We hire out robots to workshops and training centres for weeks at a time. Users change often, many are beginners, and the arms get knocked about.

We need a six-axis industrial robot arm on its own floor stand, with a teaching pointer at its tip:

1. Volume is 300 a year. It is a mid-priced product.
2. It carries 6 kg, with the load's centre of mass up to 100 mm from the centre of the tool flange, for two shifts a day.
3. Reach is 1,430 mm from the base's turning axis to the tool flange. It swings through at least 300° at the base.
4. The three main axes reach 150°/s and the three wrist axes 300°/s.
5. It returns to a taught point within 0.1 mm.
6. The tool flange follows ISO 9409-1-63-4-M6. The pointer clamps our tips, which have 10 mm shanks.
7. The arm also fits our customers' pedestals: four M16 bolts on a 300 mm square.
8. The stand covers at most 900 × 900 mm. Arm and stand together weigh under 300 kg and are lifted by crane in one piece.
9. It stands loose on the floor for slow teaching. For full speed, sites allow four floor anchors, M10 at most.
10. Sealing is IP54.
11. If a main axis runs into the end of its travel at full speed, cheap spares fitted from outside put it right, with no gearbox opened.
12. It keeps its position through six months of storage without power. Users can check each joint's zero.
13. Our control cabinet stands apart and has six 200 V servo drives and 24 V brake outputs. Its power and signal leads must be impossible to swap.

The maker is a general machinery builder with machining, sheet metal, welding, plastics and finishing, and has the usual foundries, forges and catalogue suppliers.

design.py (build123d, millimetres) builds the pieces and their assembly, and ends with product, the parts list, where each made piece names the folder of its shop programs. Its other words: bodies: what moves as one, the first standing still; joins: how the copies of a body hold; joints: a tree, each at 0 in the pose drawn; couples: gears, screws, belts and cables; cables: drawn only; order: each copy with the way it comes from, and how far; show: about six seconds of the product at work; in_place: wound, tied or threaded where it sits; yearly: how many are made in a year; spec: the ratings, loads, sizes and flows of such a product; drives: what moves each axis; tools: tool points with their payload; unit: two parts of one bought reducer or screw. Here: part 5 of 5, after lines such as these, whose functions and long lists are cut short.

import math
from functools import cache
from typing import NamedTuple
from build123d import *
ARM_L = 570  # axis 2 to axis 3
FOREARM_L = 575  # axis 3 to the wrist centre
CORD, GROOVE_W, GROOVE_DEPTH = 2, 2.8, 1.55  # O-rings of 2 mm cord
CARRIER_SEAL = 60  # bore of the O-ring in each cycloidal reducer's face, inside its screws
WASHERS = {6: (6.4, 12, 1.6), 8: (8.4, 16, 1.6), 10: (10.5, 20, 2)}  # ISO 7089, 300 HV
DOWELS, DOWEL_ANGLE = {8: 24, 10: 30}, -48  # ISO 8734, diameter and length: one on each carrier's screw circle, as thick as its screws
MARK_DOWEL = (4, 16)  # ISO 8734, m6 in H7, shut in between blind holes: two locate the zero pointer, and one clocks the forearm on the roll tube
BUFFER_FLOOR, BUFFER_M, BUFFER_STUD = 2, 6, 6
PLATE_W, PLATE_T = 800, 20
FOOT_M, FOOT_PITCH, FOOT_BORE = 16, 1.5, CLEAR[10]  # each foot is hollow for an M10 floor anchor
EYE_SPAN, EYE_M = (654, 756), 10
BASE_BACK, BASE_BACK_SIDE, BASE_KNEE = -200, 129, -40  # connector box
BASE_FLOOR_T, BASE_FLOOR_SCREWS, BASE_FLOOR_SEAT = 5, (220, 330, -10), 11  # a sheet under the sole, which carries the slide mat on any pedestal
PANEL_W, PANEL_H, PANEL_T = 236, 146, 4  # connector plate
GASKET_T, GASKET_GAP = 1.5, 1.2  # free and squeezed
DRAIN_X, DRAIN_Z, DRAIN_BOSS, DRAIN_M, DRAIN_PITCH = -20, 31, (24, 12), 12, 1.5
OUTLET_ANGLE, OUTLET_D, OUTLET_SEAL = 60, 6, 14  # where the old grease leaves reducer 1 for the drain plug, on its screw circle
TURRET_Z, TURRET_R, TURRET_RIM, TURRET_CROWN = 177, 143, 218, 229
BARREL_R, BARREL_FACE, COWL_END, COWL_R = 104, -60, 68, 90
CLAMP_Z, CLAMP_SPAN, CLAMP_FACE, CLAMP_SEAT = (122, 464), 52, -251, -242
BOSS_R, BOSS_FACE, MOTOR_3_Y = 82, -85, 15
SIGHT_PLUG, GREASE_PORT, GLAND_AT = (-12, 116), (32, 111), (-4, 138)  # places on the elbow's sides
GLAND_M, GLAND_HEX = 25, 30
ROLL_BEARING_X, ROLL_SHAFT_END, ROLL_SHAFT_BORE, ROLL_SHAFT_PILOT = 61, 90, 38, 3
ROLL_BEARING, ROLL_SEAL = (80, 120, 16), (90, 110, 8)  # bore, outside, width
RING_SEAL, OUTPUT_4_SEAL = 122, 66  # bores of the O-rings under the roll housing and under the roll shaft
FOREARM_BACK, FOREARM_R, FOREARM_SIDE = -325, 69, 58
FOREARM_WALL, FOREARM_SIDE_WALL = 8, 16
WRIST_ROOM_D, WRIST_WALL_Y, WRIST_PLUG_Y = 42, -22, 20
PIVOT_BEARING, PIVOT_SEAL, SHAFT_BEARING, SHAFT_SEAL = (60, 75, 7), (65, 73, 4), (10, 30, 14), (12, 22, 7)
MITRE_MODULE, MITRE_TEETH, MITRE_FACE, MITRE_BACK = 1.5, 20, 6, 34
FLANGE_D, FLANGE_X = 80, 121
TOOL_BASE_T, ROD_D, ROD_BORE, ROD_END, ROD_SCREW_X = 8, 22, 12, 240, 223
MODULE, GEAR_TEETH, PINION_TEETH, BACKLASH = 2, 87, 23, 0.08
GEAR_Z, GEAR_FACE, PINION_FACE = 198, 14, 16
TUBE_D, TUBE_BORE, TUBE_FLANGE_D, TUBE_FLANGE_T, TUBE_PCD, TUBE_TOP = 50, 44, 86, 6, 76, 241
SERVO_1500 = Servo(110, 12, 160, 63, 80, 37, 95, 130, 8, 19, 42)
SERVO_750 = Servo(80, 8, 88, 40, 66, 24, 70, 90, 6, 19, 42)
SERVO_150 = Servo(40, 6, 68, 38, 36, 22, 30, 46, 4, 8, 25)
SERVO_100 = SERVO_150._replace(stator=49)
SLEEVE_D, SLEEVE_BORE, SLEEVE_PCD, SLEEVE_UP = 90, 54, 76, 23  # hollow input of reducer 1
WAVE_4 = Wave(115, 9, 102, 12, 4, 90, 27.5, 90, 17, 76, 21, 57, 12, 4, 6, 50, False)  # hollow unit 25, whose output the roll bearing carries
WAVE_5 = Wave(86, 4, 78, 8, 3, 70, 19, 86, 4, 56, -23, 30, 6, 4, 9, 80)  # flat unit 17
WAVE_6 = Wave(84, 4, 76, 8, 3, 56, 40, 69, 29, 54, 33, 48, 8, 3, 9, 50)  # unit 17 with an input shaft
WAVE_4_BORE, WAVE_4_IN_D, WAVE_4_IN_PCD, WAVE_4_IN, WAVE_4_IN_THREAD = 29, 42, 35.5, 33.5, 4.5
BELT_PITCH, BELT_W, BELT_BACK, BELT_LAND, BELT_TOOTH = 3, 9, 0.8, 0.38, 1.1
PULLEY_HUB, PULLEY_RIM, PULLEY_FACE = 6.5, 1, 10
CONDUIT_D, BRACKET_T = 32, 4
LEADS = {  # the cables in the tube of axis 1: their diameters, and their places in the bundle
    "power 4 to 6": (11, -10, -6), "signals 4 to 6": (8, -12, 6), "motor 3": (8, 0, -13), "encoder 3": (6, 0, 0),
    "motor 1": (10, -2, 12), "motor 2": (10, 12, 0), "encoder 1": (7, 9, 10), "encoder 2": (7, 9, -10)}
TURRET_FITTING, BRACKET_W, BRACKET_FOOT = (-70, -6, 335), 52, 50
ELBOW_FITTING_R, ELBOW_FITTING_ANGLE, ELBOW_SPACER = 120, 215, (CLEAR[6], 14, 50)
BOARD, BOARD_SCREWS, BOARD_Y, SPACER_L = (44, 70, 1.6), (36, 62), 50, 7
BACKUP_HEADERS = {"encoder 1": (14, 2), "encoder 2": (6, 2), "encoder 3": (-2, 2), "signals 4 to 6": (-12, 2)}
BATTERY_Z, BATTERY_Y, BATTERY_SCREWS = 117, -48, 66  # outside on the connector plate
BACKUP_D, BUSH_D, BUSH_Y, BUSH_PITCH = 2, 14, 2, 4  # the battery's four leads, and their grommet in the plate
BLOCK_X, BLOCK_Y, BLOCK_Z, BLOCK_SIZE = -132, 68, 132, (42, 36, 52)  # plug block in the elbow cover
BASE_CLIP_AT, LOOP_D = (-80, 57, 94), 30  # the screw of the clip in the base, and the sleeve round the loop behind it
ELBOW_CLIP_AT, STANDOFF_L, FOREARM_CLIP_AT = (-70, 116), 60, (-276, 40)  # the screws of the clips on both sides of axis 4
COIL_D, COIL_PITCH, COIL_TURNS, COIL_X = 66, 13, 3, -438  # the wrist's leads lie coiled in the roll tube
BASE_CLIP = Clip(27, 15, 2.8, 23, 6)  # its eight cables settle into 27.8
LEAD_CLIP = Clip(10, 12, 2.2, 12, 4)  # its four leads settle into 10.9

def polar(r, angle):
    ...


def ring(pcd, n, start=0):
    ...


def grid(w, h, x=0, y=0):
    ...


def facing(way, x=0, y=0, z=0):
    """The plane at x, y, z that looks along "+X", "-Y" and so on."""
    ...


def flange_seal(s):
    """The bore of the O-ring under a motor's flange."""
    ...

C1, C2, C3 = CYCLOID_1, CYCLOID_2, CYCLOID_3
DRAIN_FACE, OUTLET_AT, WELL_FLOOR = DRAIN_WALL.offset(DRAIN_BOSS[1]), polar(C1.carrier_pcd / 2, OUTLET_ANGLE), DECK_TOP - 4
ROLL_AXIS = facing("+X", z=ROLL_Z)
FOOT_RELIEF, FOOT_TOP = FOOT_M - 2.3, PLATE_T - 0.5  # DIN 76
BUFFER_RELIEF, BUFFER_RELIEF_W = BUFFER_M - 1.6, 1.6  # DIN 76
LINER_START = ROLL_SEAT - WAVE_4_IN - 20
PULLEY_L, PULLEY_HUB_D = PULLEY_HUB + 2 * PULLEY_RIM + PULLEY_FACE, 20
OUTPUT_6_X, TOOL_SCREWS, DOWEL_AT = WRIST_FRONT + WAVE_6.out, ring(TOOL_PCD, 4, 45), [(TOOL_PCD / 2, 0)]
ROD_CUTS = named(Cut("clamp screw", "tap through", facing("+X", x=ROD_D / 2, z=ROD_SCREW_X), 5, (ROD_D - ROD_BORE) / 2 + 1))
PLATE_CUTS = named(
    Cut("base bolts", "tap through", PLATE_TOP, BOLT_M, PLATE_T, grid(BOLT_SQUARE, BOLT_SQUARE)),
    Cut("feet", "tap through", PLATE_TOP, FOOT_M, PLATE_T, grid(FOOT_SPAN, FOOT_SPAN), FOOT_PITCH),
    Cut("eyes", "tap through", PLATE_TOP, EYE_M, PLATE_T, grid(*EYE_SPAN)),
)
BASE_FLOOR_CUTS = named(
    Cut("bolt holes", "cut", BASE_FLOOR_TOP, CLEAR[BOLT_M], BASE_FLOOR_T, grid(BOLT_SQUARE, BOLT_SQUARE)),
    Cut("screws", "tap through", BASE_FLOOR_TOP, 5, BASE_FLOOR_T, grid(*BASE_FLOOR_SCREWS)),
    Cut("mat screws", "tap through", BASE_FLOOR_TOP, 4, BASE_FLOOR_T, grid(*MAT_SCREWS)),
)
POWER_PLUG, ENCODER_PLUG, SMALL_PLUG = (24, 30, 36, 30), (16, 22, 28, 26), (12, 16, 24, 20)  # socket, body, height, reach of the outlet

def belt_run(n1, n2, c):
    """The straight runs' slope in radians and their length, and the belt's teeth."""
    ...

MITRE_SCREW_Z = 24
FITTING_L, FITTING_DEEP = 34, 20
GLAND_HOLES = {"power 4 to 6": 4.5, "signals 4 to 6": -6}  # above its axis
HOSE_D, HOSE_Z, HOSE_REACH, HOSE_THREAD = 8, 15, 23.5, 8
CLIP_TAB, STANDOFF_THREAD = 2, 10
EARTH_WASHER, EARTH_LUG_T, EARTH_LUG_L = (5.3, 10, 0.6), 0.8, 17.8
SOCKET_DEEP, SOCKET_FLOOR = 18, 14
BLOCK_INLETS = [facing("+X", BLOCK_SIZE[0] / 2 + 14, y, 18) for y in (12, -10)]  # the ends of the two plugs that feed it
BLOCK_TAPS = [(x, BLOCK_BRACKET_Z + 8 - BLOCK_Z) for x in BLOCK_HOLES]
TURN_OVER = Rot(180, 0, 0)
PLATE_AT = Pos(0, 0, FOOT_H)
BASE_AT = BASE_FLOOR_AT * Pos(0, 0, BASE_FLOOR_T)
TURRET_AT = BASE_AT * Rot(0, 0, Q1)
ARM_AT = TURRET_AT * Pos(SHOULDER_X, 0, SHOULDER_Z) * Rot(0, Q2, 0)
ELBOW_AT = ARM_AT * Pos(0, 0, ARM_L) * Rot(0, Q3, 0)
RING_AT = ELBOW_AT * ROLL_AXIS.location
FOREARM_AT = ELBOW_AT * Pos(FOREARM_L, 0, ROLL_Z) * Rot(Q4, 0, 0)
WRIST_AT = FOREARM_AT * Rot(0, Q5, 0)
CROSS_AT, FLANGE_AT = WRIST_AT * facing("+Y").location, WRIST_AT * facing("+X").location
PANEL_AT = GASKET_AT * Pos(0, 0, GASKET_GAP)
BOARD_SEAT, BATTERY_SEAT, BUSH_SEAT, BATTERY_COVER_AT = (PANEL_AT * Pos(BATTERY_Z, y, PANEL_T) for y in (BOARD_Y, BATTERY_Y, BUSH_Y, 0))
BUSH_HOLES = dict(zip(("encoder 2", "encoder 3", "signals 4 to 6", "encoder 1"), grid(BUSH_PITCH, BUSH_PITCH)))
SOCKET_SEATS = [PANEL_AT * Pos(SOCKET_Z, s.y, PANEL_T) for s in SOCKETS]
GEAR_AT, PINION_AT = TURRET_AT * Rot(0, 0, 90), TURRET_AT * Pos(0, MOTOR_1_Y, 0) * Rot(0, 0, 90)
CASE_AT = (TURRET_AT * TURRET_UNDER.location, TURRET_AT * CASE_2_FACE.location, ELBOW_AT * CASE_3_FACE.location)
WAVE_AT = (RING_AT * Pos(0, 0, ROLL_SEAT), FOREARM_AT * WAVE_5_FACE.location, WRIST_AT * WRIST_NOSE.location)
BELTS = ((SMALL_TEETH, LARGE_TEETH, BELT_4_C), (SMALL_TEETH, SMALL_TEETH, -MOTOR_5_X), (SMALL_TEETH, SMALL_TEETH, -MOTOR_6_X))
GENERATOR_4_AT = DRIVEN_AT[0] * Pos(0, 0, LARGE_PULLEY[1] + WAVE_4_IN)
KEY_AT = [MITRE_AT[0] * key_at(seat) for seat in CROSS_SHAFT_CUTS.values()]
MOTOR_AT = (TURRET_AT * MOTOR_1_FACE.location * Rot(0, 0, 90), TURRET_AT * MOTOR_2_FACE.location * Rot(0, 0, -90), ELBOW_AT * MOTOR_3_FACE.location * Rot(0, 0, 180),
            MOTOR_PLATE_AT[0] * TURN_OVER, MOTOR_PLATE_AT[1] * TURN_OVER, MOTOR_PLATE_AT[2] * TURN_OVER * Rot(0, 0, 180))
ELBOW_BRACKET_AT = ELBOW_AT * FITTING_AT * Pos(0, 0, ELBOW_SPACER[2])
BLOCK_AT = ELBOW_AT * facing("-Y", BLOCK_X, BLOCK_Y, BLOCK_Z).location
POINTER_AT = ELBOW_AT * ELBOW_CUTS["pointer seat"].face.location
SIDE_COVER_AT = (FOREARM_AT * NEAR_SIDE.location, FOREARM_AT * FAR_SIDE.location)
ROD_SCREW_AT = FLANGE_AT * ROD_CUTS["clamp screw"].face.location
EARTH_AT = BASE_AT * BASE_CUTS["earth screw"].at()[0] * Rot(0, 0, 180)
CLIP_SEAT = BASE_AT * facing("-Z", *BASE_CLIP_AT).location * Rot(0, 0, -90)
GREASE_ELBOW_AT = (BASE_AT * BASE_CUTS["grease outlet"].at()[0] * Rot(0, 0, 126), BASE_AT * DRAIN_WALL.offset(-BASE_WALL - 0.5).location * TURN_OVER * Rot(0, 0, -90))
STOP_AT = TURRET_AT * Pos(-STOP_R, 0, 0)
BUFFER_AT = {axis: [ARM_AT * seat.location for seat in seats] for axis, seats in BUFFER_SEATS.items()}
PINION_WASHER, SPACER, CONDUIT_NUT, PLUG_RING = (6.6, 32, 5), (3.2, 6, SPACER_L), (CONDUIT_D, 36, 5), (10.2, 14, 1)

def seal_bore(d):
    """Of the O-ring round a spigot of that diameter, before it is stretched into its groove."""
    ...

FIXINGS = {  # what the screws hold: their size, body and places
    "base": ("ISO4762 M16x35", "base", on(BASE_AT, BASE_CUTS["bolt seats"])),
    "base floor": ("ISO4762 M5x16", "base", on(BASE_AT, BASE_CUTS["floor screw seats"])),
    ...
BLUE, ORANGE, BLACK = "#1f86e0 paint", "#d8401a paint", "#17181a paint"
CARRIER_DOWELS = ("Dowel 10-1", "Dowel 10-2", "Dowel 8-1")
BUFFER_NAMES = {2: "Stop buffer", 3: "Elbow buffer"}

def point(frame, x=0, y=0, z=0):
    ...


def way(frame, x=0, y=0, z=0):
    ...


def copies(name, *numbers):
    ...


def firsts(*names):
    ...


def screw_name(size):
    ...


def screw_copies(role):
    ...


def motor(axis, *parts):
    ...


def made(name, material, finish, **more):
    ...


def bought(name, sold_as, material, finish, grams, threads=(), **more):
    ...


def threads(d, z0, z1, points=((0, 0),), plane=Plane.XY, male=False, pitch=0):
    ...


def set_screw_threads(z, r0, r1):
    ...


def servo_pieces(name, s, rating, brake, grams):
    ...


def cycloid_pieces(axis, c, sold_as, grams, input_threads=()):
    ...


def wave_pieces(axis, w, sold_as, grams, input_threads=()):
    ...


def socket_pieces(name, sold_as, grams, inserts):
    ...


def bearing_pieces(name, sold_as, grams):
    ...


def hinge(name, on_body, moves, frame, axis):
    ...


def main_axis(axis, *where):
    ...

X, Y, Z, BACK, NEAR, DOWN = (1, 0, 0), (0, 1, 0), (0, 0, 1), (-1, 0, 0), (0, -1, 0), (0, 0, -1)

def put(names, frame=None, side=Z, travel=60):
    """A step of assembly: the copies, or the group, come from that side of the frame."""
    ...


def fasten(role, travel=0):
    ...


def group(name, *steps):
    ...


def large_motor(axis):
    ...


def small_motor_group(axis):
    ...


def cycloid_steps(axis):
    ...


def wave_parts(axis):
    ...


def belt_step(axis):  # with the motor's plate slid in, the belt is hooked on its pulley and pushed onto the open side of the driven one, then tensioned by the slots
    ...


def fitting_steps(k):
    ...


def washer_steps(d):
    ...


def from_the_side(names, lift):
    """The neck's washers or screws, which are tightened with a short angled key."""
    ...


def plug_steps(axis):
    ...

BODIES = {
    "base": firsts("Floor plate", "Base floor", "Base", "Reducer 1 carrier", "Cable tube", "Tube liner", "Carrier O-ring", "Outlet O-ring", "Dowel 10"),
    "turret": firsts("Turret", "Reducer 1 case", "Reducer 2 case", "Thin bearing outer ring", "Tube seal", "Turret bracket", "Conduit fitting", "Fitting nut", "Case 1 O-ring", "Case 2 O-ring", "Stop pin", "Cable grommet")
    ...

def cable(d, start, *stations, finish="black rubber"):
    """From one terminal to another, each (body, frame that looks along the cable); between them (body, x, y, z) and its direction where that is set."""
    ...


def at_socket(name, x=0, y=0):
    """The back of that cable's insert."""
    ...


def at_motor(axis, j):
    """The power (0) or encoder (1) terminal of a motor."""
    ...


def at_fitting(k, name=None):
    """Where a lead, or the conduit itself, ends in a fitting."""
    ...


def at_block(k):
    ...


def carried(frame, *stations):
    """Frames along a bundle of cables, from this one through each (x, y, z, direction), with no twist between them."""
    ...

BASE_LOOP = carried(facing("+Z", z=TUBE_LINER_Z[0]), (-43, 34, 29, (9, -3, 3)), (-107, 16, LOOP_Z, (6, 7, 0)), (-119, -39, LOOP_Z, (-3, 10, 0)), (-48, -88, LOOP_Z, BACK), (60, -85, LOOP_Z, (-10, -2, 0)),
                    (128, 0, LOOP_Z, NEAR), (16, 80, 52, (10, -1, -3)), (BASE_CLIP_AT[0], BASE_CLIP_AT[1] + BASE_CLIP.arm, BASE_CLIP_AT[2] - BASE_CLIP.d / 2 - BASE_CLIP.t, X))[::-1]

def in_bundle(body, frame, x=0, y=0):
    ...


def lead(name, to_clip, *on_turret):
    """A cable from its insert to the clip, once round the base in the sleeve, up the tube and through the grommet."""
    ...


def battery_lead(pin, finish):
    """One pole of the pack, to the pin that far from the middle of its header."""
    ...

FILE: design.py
def backup_lead(name, outside, inside):
    """A pair from its header on the battery board, through the plate, to the insert of that encoder cable."""
    header, (x, y) = BOARD_SEAT * Pos(*BACKUP_HEADERS[name], HEADER_TOP), BUSH_HOLES[name]
    bush = [("base", BASE_BACK - GASKET_GAP + along, BUSH_Y + y, BATTERY_Z + x, X) for along in (-PANEL_T - 2, 2)]
    return cable(BACKUP_D, ("base", header), *[("base", *at) for at in outside], *bush, *[("base", *at) for at in inside], at_socket(name, 5, -5))


def in_gland(name):
    return [("elbow", GLAND_AT[0], y, GLAND_AT[1] + GLAND_HOLES[name], NEAR) for y in (109, 76)]


def on_coil(angle):
    y, z = polar(COIL_D / 2, angle)
    return COIL_X + COIL_PITCH * angle / 360, y, z, (COIL_PITCH / (2 * math.pi), -z, y)


WRIST_LEADS = {(5, 0): (5, 2.8, 0), (6, 0): (5, -2.8, 0), (5, 1): (4, 0, 3.4), (6, 1): (4, 0, -3.4)}  # axis and terminal: diameter, and place in the bundle
LEAD_CLIP_R = LEAD_CLIP.d / 2 + LEAD_CLIP.t
TO_LINER = [facing("+X", ELBOW_CLIP_AT[0], BLOCK_Y - STANDOFF_L - LEAD_CLIP_R, ELBOW_CLIP_AT[1] + LEAD_CLIP.arm), ROLL_AXIS.offset(LINER_START)]
ROLL_COIL = carried(facing("+X", x=ROLL_SHAFT_END - FOREARM_L), (-460, -14, 1, (6, -9, -2)), (-443, -29, -21, (4, 1, -9)), (-436, -8, -43, (0, 9, -2)),
                    *[on_coil(a) for a in range(0, 360 * COIL_TURNS + 1, 60)], (-390, 11, 28, (4, -9, 2)), (-350, -9, 22, (10, 1, -2)),
                    (FOREARM_CLIP_AT[0], FOREARM_SIDE - FOREARM_SIDE_WALL - LEAD_CLIP_R, FOREARM_CLIP_AT[1] - LEAD_CLIP.arm, X))


def wrist_lead(port, terminal, in_elbow, in_forearm):
    """A lead from the plug block through the elbow's clip and the liner, round the coil, and through the forearm's clip to its motor."""
    d, x, y = WRIST_LEADS[terminal]
    bundle = [in_bundle("elbow", frame, x, y) for frame in TO_LINER] + [in_bundle("forearm", frame, x, y) for frame in ROLL_COIL]
    return cable(d, at_block(port), *[("elbow", *at) for at in in_elbow], *bundle, *[("forearm", *at) for at in in_forearm], at_motor(*terminal))


FITTING_X, FITTING_Z = polar(ELBOW_FITTING_R, ELBOW_FITTING_ANGLE)

IN_CLAMPS = [("lower arm", 0, CLAMP_SEAT + CONDUIT_D / 2 + 0.2, z, Z) for z in (CLAMP_Z[0] - 8, CLAMP_Z[1] + 8)]
AT_MOUTH = [("turret", TURRET_FITTING[0], TURRET_FITTING[1] - FITTING_L, TURRET_FITTING[2], NEAR), ("elbow", FITTING_X, MOTOR_3_Y + ELBOW_SPACER[2] - FITTING_L, FITTING_Z, Y)]
EARTH_LEAD = "base", EARTH_AT * facing("+X", x=EARTH_LUG_L, z=EARTH_WASHER[2] + 2).location
AT_INLET = [("elbow", BLOCK_AT * inlet.location) for inlet in BLOCK_INLETS]
AT_ELBOW = [("base", at * facing("+X", x=HOSE_REACH, z=HOSE_Z).location) for at in GREASE_ELBOW_AT]
HEADER_TOP = SPACER_L + BOARD[2] + 6
EARTH_TERMINAL = "base", SOCKET_SEATS[0] * Pos(10, -27, -SOCKET_DEEP) * TURN_OVER
# Supply, all from the cabinet, which stands apart (3 x 380 V, 4.5 kVA) and plugs into the two sockets at the base, whose hoods differ in size:
#   drives 1 to 6, 200 V three-phase: 6, 6, 4, 1.6, 1.1 and 1.1 A, three times that at the peak; socket 1
#   brakes, 24 V 3 A, one relay for each brake (0.8, 0.8, 0.5 and three of 0.3 A); socket 1
#   encoders, 5 V 1 A from the drives, with a serial pair each to its own drive; socket 2
#   turn counters, 3.6 V 0.6 mA from the battery under its cover on the connector plate, by the battery board (fuse 100 mA, diode against charging) and the inserts of socket 2;
#   a new pack is plugged into the board's second header before the old one comes off, so no count is lost
#   encoders 4 to 6 share 5 V, 0 V and one feed from the battery, which with their three pairs fill the nine poles of their insert; the screen goes to the socket's frame
# Motor k and its brake hang on drive k and relay k by the cable of that name (1.5 mm2 for motors 1 to 3, 0.5 mm2 for 4 to 6), with an earth core.
# Those cores earth turret, elbow and forearm through the motors' bare seats; the base has an earth screw of its own. The mains fuses are in the cabinet.
# Four cables run unbroken through the conduit: those of motor and encoder 3, and one each for the power and the signals of axes 4 to 6, which the plug block shares out.
# With conduit and fittings they are one made-up harness: its fittings drop into the forks, grommet and gland are split, and its two plugs of 15 pass the gland's hole one by one.
# The conduit's free lengths, which the ribbed clamps fix: 620 across axis 2, which needs 580, and 910 across axis 3, which needs 825, at a bend radius of three diameters.
# All eight cables of axis 1 are fed down from the turret, the wide insert (32 across its corners) first and then the others (19), through the liner of 39; no plug or fitting passes it.
# They are gripped by the clip, which comes out with the connector plate, and by the grommet, and twist over the 940 mm between them: 175 degrees a metre. The loop lies sleeved on the slide mat.
# The four leads across axis 4 are gripped by a clip on each side, and sleeved together over the 1,170 mm between them: 155 degrees a metre. Half a turn opens their coil to 80 or closes it to 57.
# The two-channel stop buttons on the cabinet and the pendant open the drives' contactors and drop all brake relays. The arm has no fan.
CABLES = [
    cable(CONDUIT_D, at_fitting(0), AT_MOUTH[0], ("turret", -89, -111, 315, (-20, -36, -26)), ("turret", -84, -181, 240, (26, -25, -35)), ("lower arm", -80, -241, -123, (31, -8, 39)),
          ("lower arm", -54, -258, -78, (18, -25, 39)), ("lower arm", 0, -250, 40, (7, 28, 41)), *IN_CLAMPS, ("lower arm", -42, -242, 557, (-39, -14, 28)),
          ("lower arm", -147, -255, 567, (-46, 6, -19)), ("lower arm", -237, -222, 521, (-45, 18, -12)), ("lower arm", -291, -175, 481, (-16, 35, -33)),
          ("elbow", -93, -108, -302, (41, 27, 1)), ("elbow", -5, -74, -245, (25, 1, 45)), ("elbow", -2, -78, -150, (-22, -1, 46)), ("elbow", -55, -57, -92, (-38, 27, 22)), AT_MOUTH[1],
          at_fitting(1)),  # corrugated conduit
    lead("power 4 to 6", [(-102, 70, 82)], ("turret", 3, -36, 360), ("turret", -3, -13, 400), ("turret", -28, 44, 392), at_fitting(0, "power 4 to 6")),  # motors 4 to 6 and their brakes
    lead("motor 3", [(-120, 59, 66)], ("turret", 1, 19, 311), ("turret", -15, 32, 321), at_fitting(0, "motor 3")),  # motor 3 and its brake
    lead("signals 4 to 6", [(-149, -35, 68), (-128, 67, 89)], ("turret", 1, 4, 322), ("turret", -16, 29, 367), ("turret", -36, 37, 369),
          at_fitting(0, "signals 4 to 6")),  # encoders 4 to 6
    lead("encoder 3", [(-133, -24, 89), (-145, 54, 83)], ("turret", -13, 24, 305), ("turret", -63, 33, 325), at_fitting(0, "encoder 3")),  # encoder 3
    lead("motor 1", [(-113, 83, 80)], ("turret", 27, 36, 310), ("turret", 63, 65, 322), ("turret", 64, 153, 332), ("turret", 24, 184, 362),
          at_motor(1, 0)),  # motor 1 and its brake
    lead("motor 2", [(-102, 83, 68)], ("turret", 25, 10, 326), ("turret", 59, 39, 395), ("turret", 103, 74, 416), ("turret", 134, 112, 419),
          at_motor(2, 0)),  # motor 2 and its brake
    lead("encoder 1", [(-169, -40, 65), (-140, 91, 78)], ("turret", 26, 24, 325), ("turret", 53, 50, 380), ("turret", 66, 92, 424),
          ("turret", 63, 140, 463), ("turret", 54, 154, 474), at_motor(1, 1)),  # encoder 1
    lead("encoder 2", [(-137, 20, 45), (-126, 39, 47)], ("turret", 27, 2, 296), ("turret", 41, 36, 303), ("turret", 86, 97, 278),
          ("turret", 130, 161, 269), ("turret", 180, 257, 290), ("turret", 174, 297, 342), ("turret", 158, 295, 382), at_motor(2, 1)),  # encoder 2
    cable(LEADS["power 4 to 6"][0], at_fitting(1, "power 4 to 6"), ("elbow", -106, 122, -55), ("elbow", -79, 150, 21), ("elbow", -40, 159, 90), ("elbow", -17, 147, 125),
          *in_gland("power 4 to 6"), ("elbow", -15, 50, 143, (-1, -1, 0)), ("elbow", -41, 39, 143, BACK), AT_INLET[0]),  # motors 4 to 6, on to the plug block
    cable(LEADS["signals 4 to 6"][0], at_fitting(1, "signals 4 to 6"), ("elbow", -80, 117, -33), ("elbow", -84, 128, 19), ("elbow", -41, 145, 88), ("elbow", -13, 135, 122),
          *in_gland("signals 4 to 6"), ("elbow", -20, 47, 131), ("elbow", -55, 40, 128), AT_INLET[1]),  # encoders 4 to 6, likewise
    cable(LEADS["motor 3"][0], at_fitting(1, "motor 3"), ("elbow", -95, 101, -63, (10, 17, -3)), ("elbow", -73, 120, -55, (13, 5, 14)), at_motor(3, 0)),  # motor 3 and its brake
    cable(LEADS["encoder 3"][0], at_fitting(1, "encoder 3"), ("elbow", -71, 108, -58), ("elbow", -63, 127, -55), at_motor(3, 1)),  # encoder 3
    cable(5, at_block(3), ("elbow", -148, -22, 170), ("elbow", -133, -52, 148), at_motor(4, 0)),  # motor 4 and its brake
    cable(4, at_block(1), ("elbow", -148, 10, 154), ("elbow", -152, -7, 165), ("elbow", -155, -43, 152), at_motor(4, 1)),  # encoder 4
    wrist_lead(5, (5, 0), [(-90, 2, 134)], [(-205, 25, 44), (-185, 23, 47)]),  # motor 5 and its brake
    wrist_lead(4, (5, 1), [(-96, -3, 123)], [(-214, 33, 38), (-198, 30, 38)]),  # encoder 5
    wrist_lead(2, (6, 0), [(-97, 3, 128)], [(-242, 18, 48), (-257, -11, 55)]),  # motor 6 and its brake
    wrist_lead(0, (6, 1), [(-129, 11, 130), (-101, 9, 132)], [(-255, 12, 30), (-257, -4, 29)]),  # encoder 6
    cable(LOOP_D, ("base", BASE_AT * BASE_LOOP[0].offset(BASE_CLIP.w / 2).location), *[in_bundle("base", frame) for frame in BASE_LOOP[1:-1]],
          ("base", BASE_AT * BASE_LOOP[-1].location * TURN_OVER)),  # braided polyester sleeve
    cable(HOSE_D, AT_ELBOW[0], ("base", 3, -88, 91), AT_ELBOW[1], finish="white plastic"),  # grease hose, from reducer 1 to the drain plug
    cable(4, EARTH_LEAD, ("base", -111, -18, 99), ("base", -105, -64, 68), ("base", -85, -48, 39), ("base", -126, 15, 50), EARTH_TERMINAL,
          finish="yellow plastic"),  # protective earth, 2.5 mm2, green and yellow, with slack for the plate to come out
    battery_lead(-1, "red plastic"),  # battery, plus
    battery_lead(1, "black plastic"),  # battery, minus
    backup_lead("encoder 1", [(-232, 40, 100), (-220, 2, 117)], [(-176, -18, 101)]),
    backup_lead("encoder 2", [(-233, 32, 105), (-223, 12, 113)], [(-177, -18, 92)]),
    backup_lead("encoder 3", [(-232, 31, 114), (-226, 12, 113)], [(-172, -30, 80)]),
    backup_lead("signals 4 to 6", [(-231, 32, 111), (-227, 12, 111)], [(-176, -26, 96)]),
]

BUFFER_THREAD = threads(BUFFER_M, -BUFFER_STUD, -BUFFER_RELIEF_W, male=True)

product = {
    "name": "Six-axis industrial robot arm, 6 kg, 1,430 mm reach",
    "yearly": 300,
    "pieces": {
        **made("Floor plate", "mild steel S235", ORANGE, threads=[t for cut in PLATE_CUTS.values() for t in threads(cut.d, PLATE_T, PLATE_T - cut.depth, cut.points, pitch=cut.pitch)]),
        **made("Foot", "mild steel S235", ORANGE, threads=threads(FOOT_M, FOOT_TOP, 3, male=True, pitch=FOOT_PITCH)),
        **made("Base floor", "mild steel S235", "zinc steel", threads=[t for name in ("screws", "mat screws") for t in threads(BASE_FLOOR_CUTS[name].d, BASE_FLOOR_T, 0, BASE_FLOOR_CUTS[name].points)]),
        **made("Base", "ductile iron", BLUE), **made("Turret", "ductile iron", BLUE),
        **made("Lower arm", "aluminium A356", BLUE), **made("Elbow housing", "aluminium A356", BLUE), **made("Forearm", "aluminium A356", BLUE),
        **made("Side cover", "aluminium A356", BLUE), **made("Wrist body", "aluminium A356", BLUE),
        **made("Cover hood", "steel DC01", BLUE), **made("Cover back", "steel DC01", BLUE), **made("Connector plate", "mild steel S235", BLUE),
        **made("Turret bracket", "mild steel S235", BLACK), **made("Elbow bracket", "mild steel S235", BLACK), **made("Plug bracket", "steel DC01", "zinc steel"),
        **made("Motor plate", "mild steel S235", "zinc steel"), **made("Pivot ring", "mild steel S235", "zinc steel"),
        **made("Stop pin", "alloy steel 42CrMo4", "blackened steel"), **made("Tube liner", "acetal (POM)", "white plastic"),
        **made("Stop buffer", "aluminium 6063-T6", BLUE, threads=BUFFER_THREAD), **made("Elbow buffer", "aluminium 6063-T6", BLUE, threads=BUFFER_THREAD),
        **made("Stop holder", "steel C45", "blackened steel"), **made("Clip bracket", "mild steel S235", "zinc steel"),
        **made("Slide mat", "PP", "white plastic"), **made("Battery cover", "ABS V0", "#1f86e0 plastic"),
        **made("Zero pointer", "mild steel S235", "blackened steel"), **made("Cable tube", "steel C45", "steel"),
        **made("Centre gear", "case-hardening steel 16MnCr5", "steel"), **made("Pinion", "case-hardening steel 16MnCr5", "steel"),
        **made("Roll housing", "steel C45", "blackened steel"), **made("Roll retainer", "steel C45", "blackened steel"),
        **made("Roll shaft", "steel C45", "steel"), **made("Roll tube", "steel C45", "steel"), **made("Cable liner", "acetal (POM)", "white plastic"),
        **made("Bearing carrier", "steel C45", "steel"), **made("Cross shaft", "steel C45", "steel"),
        **made("Output flange", "steel C45", "blackened steel"), **made("Tool base", "mild steel S235", "blackened steel"),
        **made("Tool rod", "mild steel S235", "blackened steel", threads=threads(5, 0, (ROD_BORE - ROD_D) / 2, plane=ROD_CUTS["clamp screw"].face)),
        **made("Battery board", "FR4", "green plastic"), **made("Plate gasket", "rubber EPDM", "black rubber"),
        **servo_pieces("Large motor", SERVO_1500, "1.5 kW 6 A 4.8 N m", 10, 8200), **servo_pieces("Elbow motor", SERVO_750, "750 W 4 A 2.4 N m", 3.2, 3900),
        **servo_pieces("Roll motor", SERVO_150, "150 W 1.6 A 0.48 N m", 0.5, 900), **servo_pieces("Wrist motor", SERVO_100, "100 W 1.1 A 0.32 N m", 0.4, 750),
        **cycloid_pieces(1, C1, "hollow cycloidal reducer, size 50, 32.54:1, 490 N m", (5400, 7400, 900), threads(5, -SLEEVE_UP, 11 - SLEEVE_UP, ring(SLEEVE_PCD, 6))),
        **cycloid_pieces(2, C2, "cycloidal reducer, size 60, 153:1, 630 N m", (4300, 8000, 250)),
        **cycloid_pieces(3, C3, "cycloidal reducer, size 30, 141:1, 300 N m", (2400, 3500, 350)),
        **wave_pieces(4, WAVE_4, "hollow strain wave reducer without output bearing, with a rotary shaft seal at each end of its input, size 25, 50:1, 39 N m", (1290, 400, 200), threads(3, -WAVE_4_IN, WAVE_4_IN_THREAD - WAVE_4_IN, ring(WAVE_4_IN_PCD, 6))),
        **wave_pieces(5, WAVE_5, "flat strain wave reducer, size 17, 80:1, 22 N m", (380, 190, 90)),
        **wave_pieces(6, WAVE_6, "strain wave reducer with input shaft, size 17, 50:1, 16 N m", (850, 200, 120)),
        **bearing_pieces("Thin bearing", "thin section bearing 60 x 78 x 10, radial, 11.4 kN", 110),
        **bearing_pieces("Pivot bearing", "thin section ball bearing 6712-2RS, 60 x 75 x 7, sealed and greased for life", 60),
        **bearing_pieces("Roll bearing", "crossed roller bearing 80 x 120 x 16, 42 kN", 700),
        **bearing_pieces("Shaft bearing", "double-row angular contact ball bearing 3200, 10 x 30 x 14", 50),
        **bought("Tube seal", "rotary shaft seal 50 x 65 x 8, type A, nbr", "rubber NBR", "black rubber", 18),
        **bought("Roll seal", "rotary shaft seal 90 x 110 x 8, type A, nbr", "rubber NBR", "black rubber", 42),
        **bought("Pivot seal", "slim rotary shaft seal 65 x 73 x 4, nbr", "rubber NBR", "black rubber", 5),
        **bought("Shaft seal", "rotary shaft seal 12 x 22 x 7, type A, fkm", "rubber FKM", "black rubber", 4),
        **bought("Circlip", "internal circlip DIN472 30 x 1.2", "spring steel", "blackened steel", 2, flexible=True),
        **{f"{name} O-ring": {"bought": f"ORING {seal_bore(d)}x{CORD}"}
           for name, d in (("Case 1", C1.pilot_d), ("Case 2", C2.pilot_d), ("Case 3", C3.pilot_d), ("Case 6", WAVE_6.back_d), ("Tube", TUBE_D), ("Wrist", WRIST_ROOM_D),
                           ("Case 4", WAVE_4.back_d), ("Retainer", ROLL_BEARING[1]), ("Shaft", ROLL_BEARING[0]))},
        "Housing O-ring": {"bought": f"ORING {RING_SEAL}x{CORD}"}, "Output O-ring": {"bought": f"ORING {OUTPUT_4_SEAL}x{CORD}"},
        "Carrier O-ring": {"bought": f"ORING {CARRIER_SEAL}x{CORD}"}, "Outlet O-ring": {"bought": f"ORING {OUTLET_SEAL}x{CORD}"},
        "Large motor O-ring": {"bought": f"ORING {flange_seal(SERVO_1500)}x{CORD}"}, "Elbow motor O-ring": {"bought": f"ORING {flange_seal(SERVO_750)}x{CORD}"},
        **{name: piece for axis, belt in enumerate(BELTS, 4) for name, piece in bought(
            f"Belt {axis}", f"timing belt HTD {belt_run(*belt)[2] * BELT_PITCH}-3M-{BELT_W}", "rubber CR", "black rubber", belt_run(*belt)[2] // 15).items()},
        **{name: piece for kind, flanges in (("Small", "two flanges"), ("Driven", "one flange")) for name, piece in bought(
            f"{kind} pulley", f"timing pulley HTD 3M, 30 teeth, 9 wide, {flanges}, bore 8 with keyway 3", "aluminium", "aluminium", 24, set_screw_threads(PULLEY_HUB / 2, SERVO_100.shaft / 2, PULLEY_HUB_D / 2)).items()},
        **bought("Key", "parallel key DIN6885 A 3 x 3 x 10, steel C45", "steel", "steel", 0.66),
        **{name: piece for d, length in (*DOWELS.items(), MARK_DOWEL) for name, piece in bought(f"Dowel {d}", f"hardened dowel pin {d} m6 x {length}, steel, ISO 8734", "steel", "steel", round(0.0061 * d * d * length, 1)).items()},
        **{f"Washer M{d}": {"bought": f"ISO7089 M{d}", "finish": "blackened steel"} for d in WASHERS},
        **bought("Stop pad", "polyurethane buffer sleeve 12 x 18 x 16, 90 Shore A", "TPU", "black rubber", 2.7),
        **bought("Cover gasket", "self-adhesive EPDM foam tape 6 x 4", "foam", "black rubber", 2),
        **bought("Battery gasket", "self-adhesive EPDM foam tape 6 x 4, 470 long", "foam", "black rubber", 2),
        **bought("Grease elbow", "push-in elbow M12x1.5, for tube 8", "brass", "nickel", 28, threads(DRAIN_M, 0, -HOSE_THREAD, male=True, pitch=DRAIN_PITCH)),
        **bought("Cable clip", "rubber-lined P-clip DIN 3016, 27 x 15, for M6", "steel", "zinc steel", 20),
        **bought("Lead clip", "rubber-lined P-clip DIN 3016, 10 x 12, for M4", "steel", "zinc steel", 6),
        **bought("Clip standoff", "hexagon standoff M4 x 60, tapped at both ends", "steel", "zinc steel", 24, threads(4, 0, STANDOFF_THREAD) + threads(4, STANDOFF_L, STANDOFF_L - STANDOFF_THREAD)),
        **bought("Large pulley", "timing pulley HTD 3M, 50 teeth, 9 wide, one flange, bore 29, bolted", "aluminium", "aluminium", 50),  # a stock pulley that its seller bores and drills to order
        **bought("Mitre gear", "mitre gear, module 1.5, 20 teeth, bore 10 with keyway 3, hardened", "steel", "steel", 60, set_screw_threads(MITRE_SCREW_Z, SHAFT_BEARING[0] / 2, 12)),
        **bought("Lifting eye", "eye bolt DIN580 M10, 230 kg", "steel", ORANGE, 110, threads(EYE_M, 0, -17, male=True)),
        **bought("Drain plug", "screw plug DIN908 M12x1.5, steel, hexagon socket 6", "steel", "blackened steel", 14, threads(DRAIN_M, 0, -12, male=True, pitch=DRAIN_PITCH)),  # the grease outlet of reducer 1
        **bought("Elbow plug", "screw plug DIN908 M20x1.5, steel, hexagon socket 10", "steel", BLUE, 45, threads(20, 0, -14, male=True, pitch=1.5)),
        **bought("Wrist plug", "screw plug DIN908 M10x1, steel, hexagon socket 5", "steel", "blackened steel", 8, threads(10, 0, -8, male=True, pitch=1)),
        **bought("Plug ring", "flat sealing ring DIN 7603 10 x 14 x 1, copper, for M10", "copper", "copper", 0.6),
        **bought("Earth washer", "serrated lock washer DIN6798 5.3 x 10 x 0.6", "steel", "zinc steel", 0.3),
        **bought("Earth lug", "insulated ring lug for M5, 2.5 mm2", "copper", "tin", 0.9),
        **bought("Pinion washer", "shaft end washer GB/T 892 B32, 6.6 x 32 x 5, steel C45", "steel", "blackened steel", 30),
        **bought("Board spacer", f"spacer sleeve 3.2 x 6 x {SPACER_L}", "PA6", "white plastic", 0.2),
        **bought("Bracket spacer", "spacer sleeve 6.6 x 14 x 50", "steel", "zinc steel", 47),
        **bought("Battery", "lithium battery pack 3.6 V 5 Ah in a holder, with lead and plug", "ABS", "black plastic", 50),
        **socket_pieces("Panel socket", "heavy-duty connector, size 10B, bulkhead socket with four keyed clip-in crimp inserts, three of 6 poles and one of 18, 400 V 20 A", 150, {"Motor insert": 8, "Wrist insert": 16}),
        **socket_pieces("Encoder socket", "heavy-duty connector, size 6B, bulkhead socket with four keyed clip-in crimp inserts of 9 poles, 50 V 4 A", 125, {"Encoder insert": 8}),
        **bought("Power plug", "angled motor power plug M24x1, keyed, 6 pins, 400 V 20 A", "zinc", BLACK, 90, threads(POWER_PLUG[0], 0, 5, pitch=1)),
        **bought("Encoder plug", "angled encoder plug M16x1, keyed, 7 pins", "zinc", BLACK, 40, threads(ENCODER_PLUG[0], 0, 5, pitch=1)),
        **bought("Small power plug", "angled motor power plug M12x1, keyed, 6 pins, 250 V 6 A", "PA6", "black plastic", 14, threads(SMALL_PLUG[0], 0, 5, pitch=1)),
        **bought("Small encoder plug", "angled encoder plug M12x1, keyed, 8 pins", "PA6", "black plastic", 14, threads(SMALL_PLUG[0], 0, 5, pitch=1)),
        **bought("Plug block", "connector block, two keyed inlets and six keyed outlets with their plugs, 250 V 8 A", "PA6", "black plastic", 85, threads(4, 0, 9, BLOCK_TAPS)),
        **bought("Conduit fitting", "conduit fitting M32x1.5 for corrugated conduit 32", "PA6", "black plastic", 28, threads(CONDUIT_D, 0, -12, male=True, pitch=1.5)),
        **bought("Fitting nut", "lock nut M32x1.5", "PA6", "black plastic", 3, threads(CONDUIT_D, 0, CONDUIT_NUT[2], pitch=1.5)),
        **bought("Conduit clamp", "conduit clamp 32, ribbed, with two M6 inserts", "PA6", "black plastic", 25, threads(6, 0, 14, grid(CLAMP_SPAN, 0)[:2])),
        **bought("Cable grommet", "split multi-cable grommet 54, for eight cables", "rubber NBR", "black rubber", 40),
        **bought("Battery grommet", "split multi-cable grommet 14, for four leads", "rubber NBR", "black rubber", 1.6),
        **bought("Cable gland", "split cable gland M25x1.5, for two cables of 11 and 8", "PA6", "black plastic", 20, threads(GLAND_M, 0, -8, male=True, pitch=1.5)),
        "Tool dowel": {"bought": "ISO2338 6x16"}, "Rod nut": {"bought": "ISO4032 M5", "finish": "blackened steel"}, "Clip nut": {"bought": "ISO4032 M6", "finish": "zinc steel"},
        **{screw_name(size): {"bought": size, "finish": "blackened steel"} for size, _, _ in FIXINGS.values()},
    },
    "bodies": {body: names + [name for role in FIXINGS if FIXINGS[role][1] == body for name in screw_copies(role)] for body, names in BODIES.items()},
    "joins": [["Cover hood-1", "Cover back-1", "weld"], ["Tool rod-1", "Tool base-1", "weld"],
              ["Tool dowel-1", "Output flange-1", "press"],  # m6 in H7 is a transition fit, and retaining compound keeps the dowel in
              *[[dowel, f"Reducer {axis} carrier-1", "press"] for axis, dowel in enumerate(CARRIER_DOWELS, 1)], ["Stop pad-1", "Stop pin-1", "press"], ["Tube liner-1", "Cable tube-1", "press"],
              ["Battery grommet-1", "Connector plate-1", "press"], ["Battery gasket-1", "Battery cover-1", "glue"], ["Cover gasket-1", "Elbow housing-1", "glue"],
              ["Cable grommet-1", "Turret-1", "press"], ["Tube seal-1", "Turret-1", "press"], ["Roll seal-1", "Roll retainer-1", "press"], ["Shaft seal-1", "Bearing carrier-1", "press"],
              ["Pivot seal-1", "Forearm-1", "press"], ["Thin bearing inner ring-1", "Centre gear-1", "press"],
              ["Pivot bearing inner ring-1", "Bearing carrier-1", "press"], ["Shaft bearing inner ring-1", "Cross shaft-1", "press"]],
    # The controller ends each range, and keeps the arm off its own base and the floor, which lie within them. Buffered stops stand behind both ends on axes 1 to 3.
    # Axis 1: the pin's pad meets the lug at 166.8 degrees. The pin yields at 1,500 N m, above the drive's peak; the stretched arm at full speed, 330 J, bends it over by 26 degrees.
    # After any overrun its holder is unscrewed from above and lifted out with it, and a bent pin is changed at the bench.
    # Axes 2 and 3: a buffer meets a lug at STOPS, and bears the drive's peak (13.6 and 9.3 kN). At full speed, 280 and 60 J, it folds at 19 and 14 kN over 15 and 4 mm, and is then changed.
    # Its wall cannot pass on more than 24 and 18 kN, which bend the roots of lugs and dogs by under 130 MPa.
    "joints": [
        main_axis(1, "base", "turret", TURRET_AT * Pos(0, 0, TURRET_Z), Z),
        main_axis(2, "turret", "lower arm", ARM_AT * Pos(0, BARREL_FACE - 10, 0), Y),
        main_axis(3, "lower arm", "elbow", ELBOW_AT * Pos(0, BOSS_FACE - 10, 0), Y),
        main_axis(4, "elbow", "forearm", RING_AT * Pos(0, 0, ROLL_BEARING_X), Z),
        main_axis(5, "forearm", "wrist", WRIST_AT, Y),  # the flange would meet the fork's root at 126
        main_axis(6, "wrist", "flange", FLANGE_AT * Pos(0, 0, OUTPUT_6_X), Z),
        hinge("centre gear", "turret", "centre gear", GEAR_AT * Pos(0, 0, GEAR_Z), Z),
        hinge("generator 4", "elbow", "generator 4", GENERATOR_4_AT, Z),
        hinge("generator 5", "forearm", "generator 5", WAVE_AT[1], DOWN),
        hinge("generator 6", "wrist", "generator 6", WAVE_AT[2], Z),
        hinge("cross shaft", "wrist", "cross shaft", CROSS_AT * Pos(0, 0, MITRE_BACK), Z),
        *[hinge(f"rotor {axis}", body, f"rotor {axis}", MOTOR_AT[axis - 1], side)
          for axis, body, side in ((1, "turret", Z), (2, "turret", Z), (3, "elbow", Z), (4, "elbow", DOWN), (5, "forearm", Z), (6, "forearm", DOWN))],
    ],
    "couples": [
        {"follows": "centre gear", "drive": "axis 1", "ratio": -C1.ratio, "between": ["Reducer 1 input-1", "Reducer 1 carrier-1"], "unit": True},
        {"follows": "rotor 1", "drive": "centre gear", "ratio": -GEAR_TEETH / PINION_TEETH, "between": ["Pinion-1", "Centre gear-1"]},
        {"follows": "rotor 2", "drive": "axis 2", "ratio": C2.ratio, "between": ["Reducer 2 input-1", "Reducer 2 carrier-1"], "unit": True},
        {"follows": "rotor 3", "drive": "axis 3", "ratio": -C3.ratio, "between": ["Reducer 3 input-1", "Reducer 3 carrier-1"], "unit": True},
        *[{"follows": f"generator {axis}", "drive": f"axis {axis}", "ratio": -w.ratio, "between": [f"Reducer {axis} generator-1", f"Reducer {axis} flexspline-1"], "unit": True}
          for axis, w in enumerate((WAVE_4, WAVE_5, WAVE_6), 4)],
        {"follows": "rotor 4", "drive": "generator 4", "between": ["Small pulley-1", "Large pulley-1"], "belt": "Belt 4-1"},
        {"follows": "rotor 5", "drive": "generator 5", "between": ["Small pulley-2", "Driven pulley-1"], "belt": "Belt 5-1"},
        {"follows": "cross shaft", "drive": "generator 6", "ratio": -1, "between": ["Mitre gear-1", "Mitre gear-2"]},
        {"follows": "rotor 6", "drive": "cross shaft", "between": ["Small pulley-3", "Driven pulley-2"], "belt": "Belt 6-1"},
    ],
    "drives": [{"joint": f"axis {axis}", "by": motor(axis, "stator", "rotor"), "rated": rated, "peak": peak, "speed": speed, "brake": True, **({"with": "axis 5"} if axis == 6 else {})}
               for axis, (rated, peak, speed) in enumerate(((470, 1200, 175), (620, 1560, 175), (285, 850, 185), (31, 90, 330), (19, 43, 360), (12, 34, 600)), 1)],
    # Loose on its feet the plate bears the rated load at full reach, but only gentle moves: the controller holds the flange to 250 mm/s until the anchors are confirmed. For full speed the user's four M10 floor anchors go down through the hollow feet,
    # with their nuts on the plate: a braked shoulder pulls on each with 1.6 kN, and axis 1 pushes each sideways with 550 N.
    "tools": [{"on": "Output flange-1", "at": point(FLANGE_AT, z=FLANGE_X), "payload_kg": 6}],
    "cables": CABLES,
    "order": [  # the cables are drawn in before the plates and covers go on, and the joints are greased last
        group("plate", put("Floor plate-1"), put(copies("Foot", 1, 2, 3, 4), PLATE_AT, DOWN, 25), put(copies("Lifting eye", 1, 2, 3, 4), PLATE_AT, Z, 25)),
        group("floor", put("Base floor-1"), put("Slide mat-1", BASE_AT, Z, 10), *fasten("slide mat")),
        group("reducer 1", *cycloid_steps(1), put("Outlet O-ring-1", CASE_AT[0], Z, 10), put("Centre gear-1", BASE_AT, Z, 20), *fasten("centre gear", 40), put(firsts("Thin bearing inner ring", "Thin bearing outer ring"), BASE_AT, Z, 20)),
        group("turret", put("Turret-1"), put("Tube seal-1", BASE_AT, DOWN, 90), put("@reducer 1", BASE_AT, DOWN, 80), *fasten("case 1", 60),
              *fasten("grease ports 1"), *fasten("grease outlet 2", 80)),
        group("cable tube", put("Cable tube-1"), put("Tube O-ring-1", BASE_AT, Z, 145)),
        group("base", put("Base-1"), put("Drain plug-1", BASE_AT * DRAIN_FACE.location, Z, 20), *[put(f"Grease elbow-{k}", at, Z, 12) for k, at in enumerate(GREASE_ELBOW_AT, 1)],
              put("@turret", BASE_AT, Z, 70), *fasten("carrier 1", 160),
              put("@cable tube", BASE_AT, DOWN, 270), *fasten("cable tube", 140), put("Tube liner-1", BASE_AT, Z, 170), put("Cable grommet-1", BASE_AT, Z, 30),
              put("Earth washer-1", EARTH_AT, Z, 120), put("Earth lug-1", EARTH_AT, Z, 120), *fasten("earth", 130),
              put("@floor", BASE_AT, DOWN, 60), *fasten("base floor")),
        put("@plate"), put("@base", BASE_AT, Z, 60), *fasten("base"),
        group("stop", put("Stop holder-1"), put("Stop pin-1", STOP_AT, DOWN, 45), *fasten("stop pin"), put("Stop pad-1", STOP_AT, DOWN, 20)), put("@stop", STOP_AT, Z, 100), *fasten("stop holder"),
        group("connector plate", put("Connector plate-1"), put(["Panel socket-1", "Wrist insert-1", *copies("Motor insert", 1, 2, 3)], PANEL_AT, Z, 25),
              put(["Encoder socket-1", *copies("Encoder insert", 1, 2, 3, 4)], PANEL_AT, Z, 25), *fasten("sockets", 30), put("Clip bracket-1", PANEL_AT, DOWN, 30), *fasten("clip bracket"),
              put("Cable clip-1", CLIP_SEAT, Z, 20), *fasten("cable clip"), put("Clip nut-1", CLIP_SEAT, DOWN, 15), put("Battery grommet-1", PANEL_AT, Z, 15),
              put(copies("Board spacer", 1, 2, 3, 4), BOARD_SEAT, Z, 20), put("Battery board-1", BOARD_SEAT, Z, 20), *fasten("board")),
        put("Plate gasket-1", PANEL_AT, Z, 20), put("@connector plate", PANEL_AT, Z, 140), *fasten("connector plate"), put("Battery-1", BATTERY_SEAT, Z, 20), *fasten("battery", 25),
        group("battery cover", put("Battery cover-1"), put("Battery gasket-1", PANEL_AT, DOWN, 10)), put("@battery cover", PANEL_AT, Z, 40), *fasten("battery cover", 40),
        group("motor 1", large_motor(1), put("Pinion-1", MOTOR_AT[0], DOWN, 45), put("Pinion washer-1", MOTOR_AT[0], DOWN, 10), *fasten("pinion")),
        put("Large motor O-ring-1", MOTOR_AT[0], Z, 10), put("@motor 1", MOTOR_AT[0], Z, 260), *fasten("motor 1", 290), *plug_steps(1),
        group("reducer 2", *cycloid_steps(2)), put("@reducer 2", CASE_AT[1], Z, 110), *fasten("case 2"),
        group("motor 2", large_motor(2)), put("Large motor O-ring-2", MOTOR_AT[1], Z, 80), put("@motor 2", MOTOR_AT[1], Z, 120), *fasten("motor 2", 290), *fasten("input gear 2", 90), *plug_steps(2),
        put("Turret bracket-1", TURRET_AT, Z, 20), *fasten("turret bracket", 100), *fitting_steps(0),
        group("lower arm", put("Lower arm-1"), *[put(f"{name}-{k}", at, Z, 10) for axis, name in BUFFER_NAMES.items() for k, at in enumerate(BUFFER_AT[axis], 1)], *fasten("arm grease ports", 140),
              {"put": ["Conduit clamp-1"], "path": [way(ARM_AT, 0, 25, 0), way(ARM_AT, 0, 0, -CLAMP_Z[0]), way(ARM_AT, 0, -60, 0)]},
              {"put": ["Conduit clamp-2"], "path": [way(ARM_AT, 0, 12, 0), way(ARM_AT, 0, 0, ARM_L - CLAMP_Z[1]), way(ARM_AT, 0, -60, 0)]}, *fasten("clamps")),
        put("@lower arm", ARM_AT, NEAR, 60), *washer_steps(10), *fasten("carrier 2", 170),
        group("reducer 3", *cycloid_steps(3)), group("motor 3", large_motor(3)),
        group("reducer 4", put(wave_parts(4)), put("Case 4 O-ring-1", RING_AT, DOWN, 40), put("Large pulley-1", RING_AT, DOWN, 20), *fasten("large pulley")), small_motor_group(4),

        group("elbow", put("Elbow housing-1"), put("@reducer 3", CASE_AT[2], Z, 150), *fasten("case 3"),
              put("Elbow motor O-ring-1", MOTOR_AT[2], Z, 90), put("@motor 3", MOTOR_AT[2], Z, 130), *fasten("motor 3", 180), *fasten("input gear 3", 120),
              put(copies("Bracket spacer", 1, 2), ELBOW_BRACKET_AT, X, 60), put("Elbow bracket-1", ELBOW_BRACKET_AT, X, 60), *fasten("elbow bracket"), *fitting_steps(1), *plug_steps(3),
              put("Elbow plug-1", ELBOW_AT, NEAR, 30), *fasten("grease port"), *fasten("grease outlet 3"), put("Cable gland-1", ELBOW_AT, Y, 25),
              put("@reducer 4", RING_AT, Z, 90), *fasten("reducer 4", 45), put("@motor 4", RING_AT, DOWN, 90), belt_step(4), *fasten("motor plate 4", 160),
              put("Plug bracket-1", RING_AT, DOWN, 150), *fasten("plug bracket", 150), put("Plug block-1", BLOCK_AT, Z, 10), *fasten("plug block"),
              put("Clip standoff-1", ELBOW_AT, Z, 110), *fasten("standoff"), put("Lead clip-1", ELBOW_AT, Z, 110), *fasten("elbow clip")),
        put("@elbow", ARM_AT, Y, 60), *washer_steps(8), *fasten("carrier 3", 150),
        group("roll shaft", put("Roll shaft-1"), put("Output O-ring-1", RING_AT, DOWN, 10)), put("@roll shaft", RING_AT, Z, 20), *fasten("roll shaft", 55),
        put("Housing O-ring-1", RING_AT, Z, 50), put("Roll housing-1", RING_AT, Z, 55), put(firsts("Roll bearing inner ring", "Roll bearing outer ring"), RING_AT, Z, 35), put("Shaft O-ring-1", RING_AT, Z, 10),
        group("retainer", put("Roll retainer-1"), put("Roll seal-1", RING_AT, Z, 15), put("Retainer O-ring-1", RING_AT, DOWN, 10)), put("@retainer", RING_AT, Z, 20),
        *fasten("roll housing"),  # tightened while the motor turns, so that the flexspline centres the housing; a bead of sealant fills the gap under the retainer's flange
        *fasten("grease outlet 4"), put("Cable liner-1", RING_AT, Z, 135), put("Roll tube-1", RING_AT, Z, 30), *fasten("roll tube", 125), put("Dowel 4-3", RING_AT, Z, 15),
        put(copies("Dowel 4", 1, 2), POINTER_AT, Z, 15), put("Zero pointer-1", POINTER_AT, Z, 20), *fasten("pointer"),
        group("carrier", put("Bearing carrier-1"), put("Wrist O-ring-1", CROSS_AT, DOWN, 15), put(firsts("Shaft bearing inner ring", "Shaft bearing outer ring"), CROSS_AT, DOWN, 25), put("Circlip-1", CROSS_AT, DOWN, 10),
              put("Cross shaft-1", CROSS_AT, Z, 55), put("Shaft seal-1", CROSS_AT, Z, 35), put("Key-1", KEY_AT[0], Z, 5), put("Mitre gear-1", CROSS_AT, DOWN, 30), *fasten("driving mitre")),
        group("reducer 6", put(wave_parts(6)), put("Case 6 O-ring-1", FLANGE_AT, DOWN, 70), put("Mitre gear-2", FLANGE_AT, DOWN, 30), *fasten("driven mitre")), small_motor_group(5), small_motor_group(6),
        group("forearm", put("Forearm-1"), put("Wrist body-1", FOREARM_AT, X, 150), put(wave_parts(5), CROSS_AT, DOWN, 40), *fasten("reducer 5"), *fasten("output 5", 105),
              put("@carrier", CROSS_AT, Z, 60), *fasten("bearing carrier", 35), put("Pivot seal-1", CROSS_AT, Z, 40), put(firsts("Pivot bearing inner ring", "Pivot bearing outer ring"), CROSS_AT, Z, 40),
              put("Pivot ring-1", CROSS_AT, Z, 30), *fasten("pivot ring"), put("@reducer 6", FLANGE_AT, Z, 80), *fasten("reducer 6", 50), put("Plug ring-1", WRIST_AT, Z, 50), put("Wrist plug-1", WRIST_AT, Z, 50), *fasten("wrist blank"),
              put("@motor 5", CROSS_AT, DOWN, 130), put("@motor 6", CROSS_AT, Z, 130), put("Driven pulley-1", CROSS_AT, DOWN, 25), put("Key-2", KEY_AT[1], Z, 5), put("Driven pulley-2", CROSS_AT, Z, 25),
              *fasten("driven pulley 5"), *fasten("driven pulley 6"), belt_step(5), belt_step(6), *fasten("motor plate 5", 40), *fasten("motor plate 6", 40),
              {"put": ["Lead clip-2"], "path": [way(FOREARM_AT, 0, -20, 0), way(FOREARM_AT, 0, 0, -30), way(FOREARM_AT, 0, 60, 0)]}, *fasten("forearm clip", 120)),
        put("@forearm", RING_AT, Z, 30), *from_the_side(copies("Washer M6", *range(1, 13)), 20), *from_the_side(screw_copies("neck"), 28),
        # The side covers, like the floor under the base, go on with a bead of sealant, which is no piece here
        put("Side cover-1", SIDE_COVER_AT[0], Z, 30), *fasten("near cover"), put("Side cover-2", SIDE_COVER_AT[1], Z, 30), *fasten("far cover"),
        {"put": ["Cover gasket-1"], "in_place": "wound"}, group("elbow cover", put("Cover hood-1"), put("Cover back-1", ELBOW_AT, BACK, 140)), put("@elbow cover", ELBOW_AT, BACK, 190), *fasten("elbow cover"),
        put("Output flange-1", FLANGE_AT, Z, 15), *fasten("output flange", 25), put("Tool dowel-1", FLANGE_AT, Z, 20),
        group("tool", put("Tool base-1"), put("Tool rod-1", FLANGE_AT, Z, 15)), put("@tool", FLANGE_AT, Z, 20), *fasten("tool"), put("Rod nut-1", ROD_SCREW_AT, Z, 10), *fasten("rod"),
    ],
    "show": [
        {"move": {"axis 1": -25, "axis 2": 22, "axis 3": -12, "axis 4": 22, "axis 5": 55, "axis 6": 90}, "seconds": 1.2},
        {"move": {"axis 1": 20, "axis 2": -25, "axis 3": -45, "axis 4": 100, "axis 5": 90, "axis 6": 190}, "seconds": 1.5},
        {"move": {"axis 1": 70, "axis 2": 25, "axis 3": -20, "axis 4": 22, "axis 5": 70, "axis 6": -190}, "seconds": 1.7},
        {"move": {"axis 1": 0, "axis 2": 0, "axis 3": 0, "axis 4": 0, "axis 5": 0, "axis 6": 0}, "seconds": 1.6},
    ],
    "spec": {"grams": 263000, "ip": 54, "mates": [["Output flange-1", "PCD 63"], ["Base-1", "holes 300"]]},
}
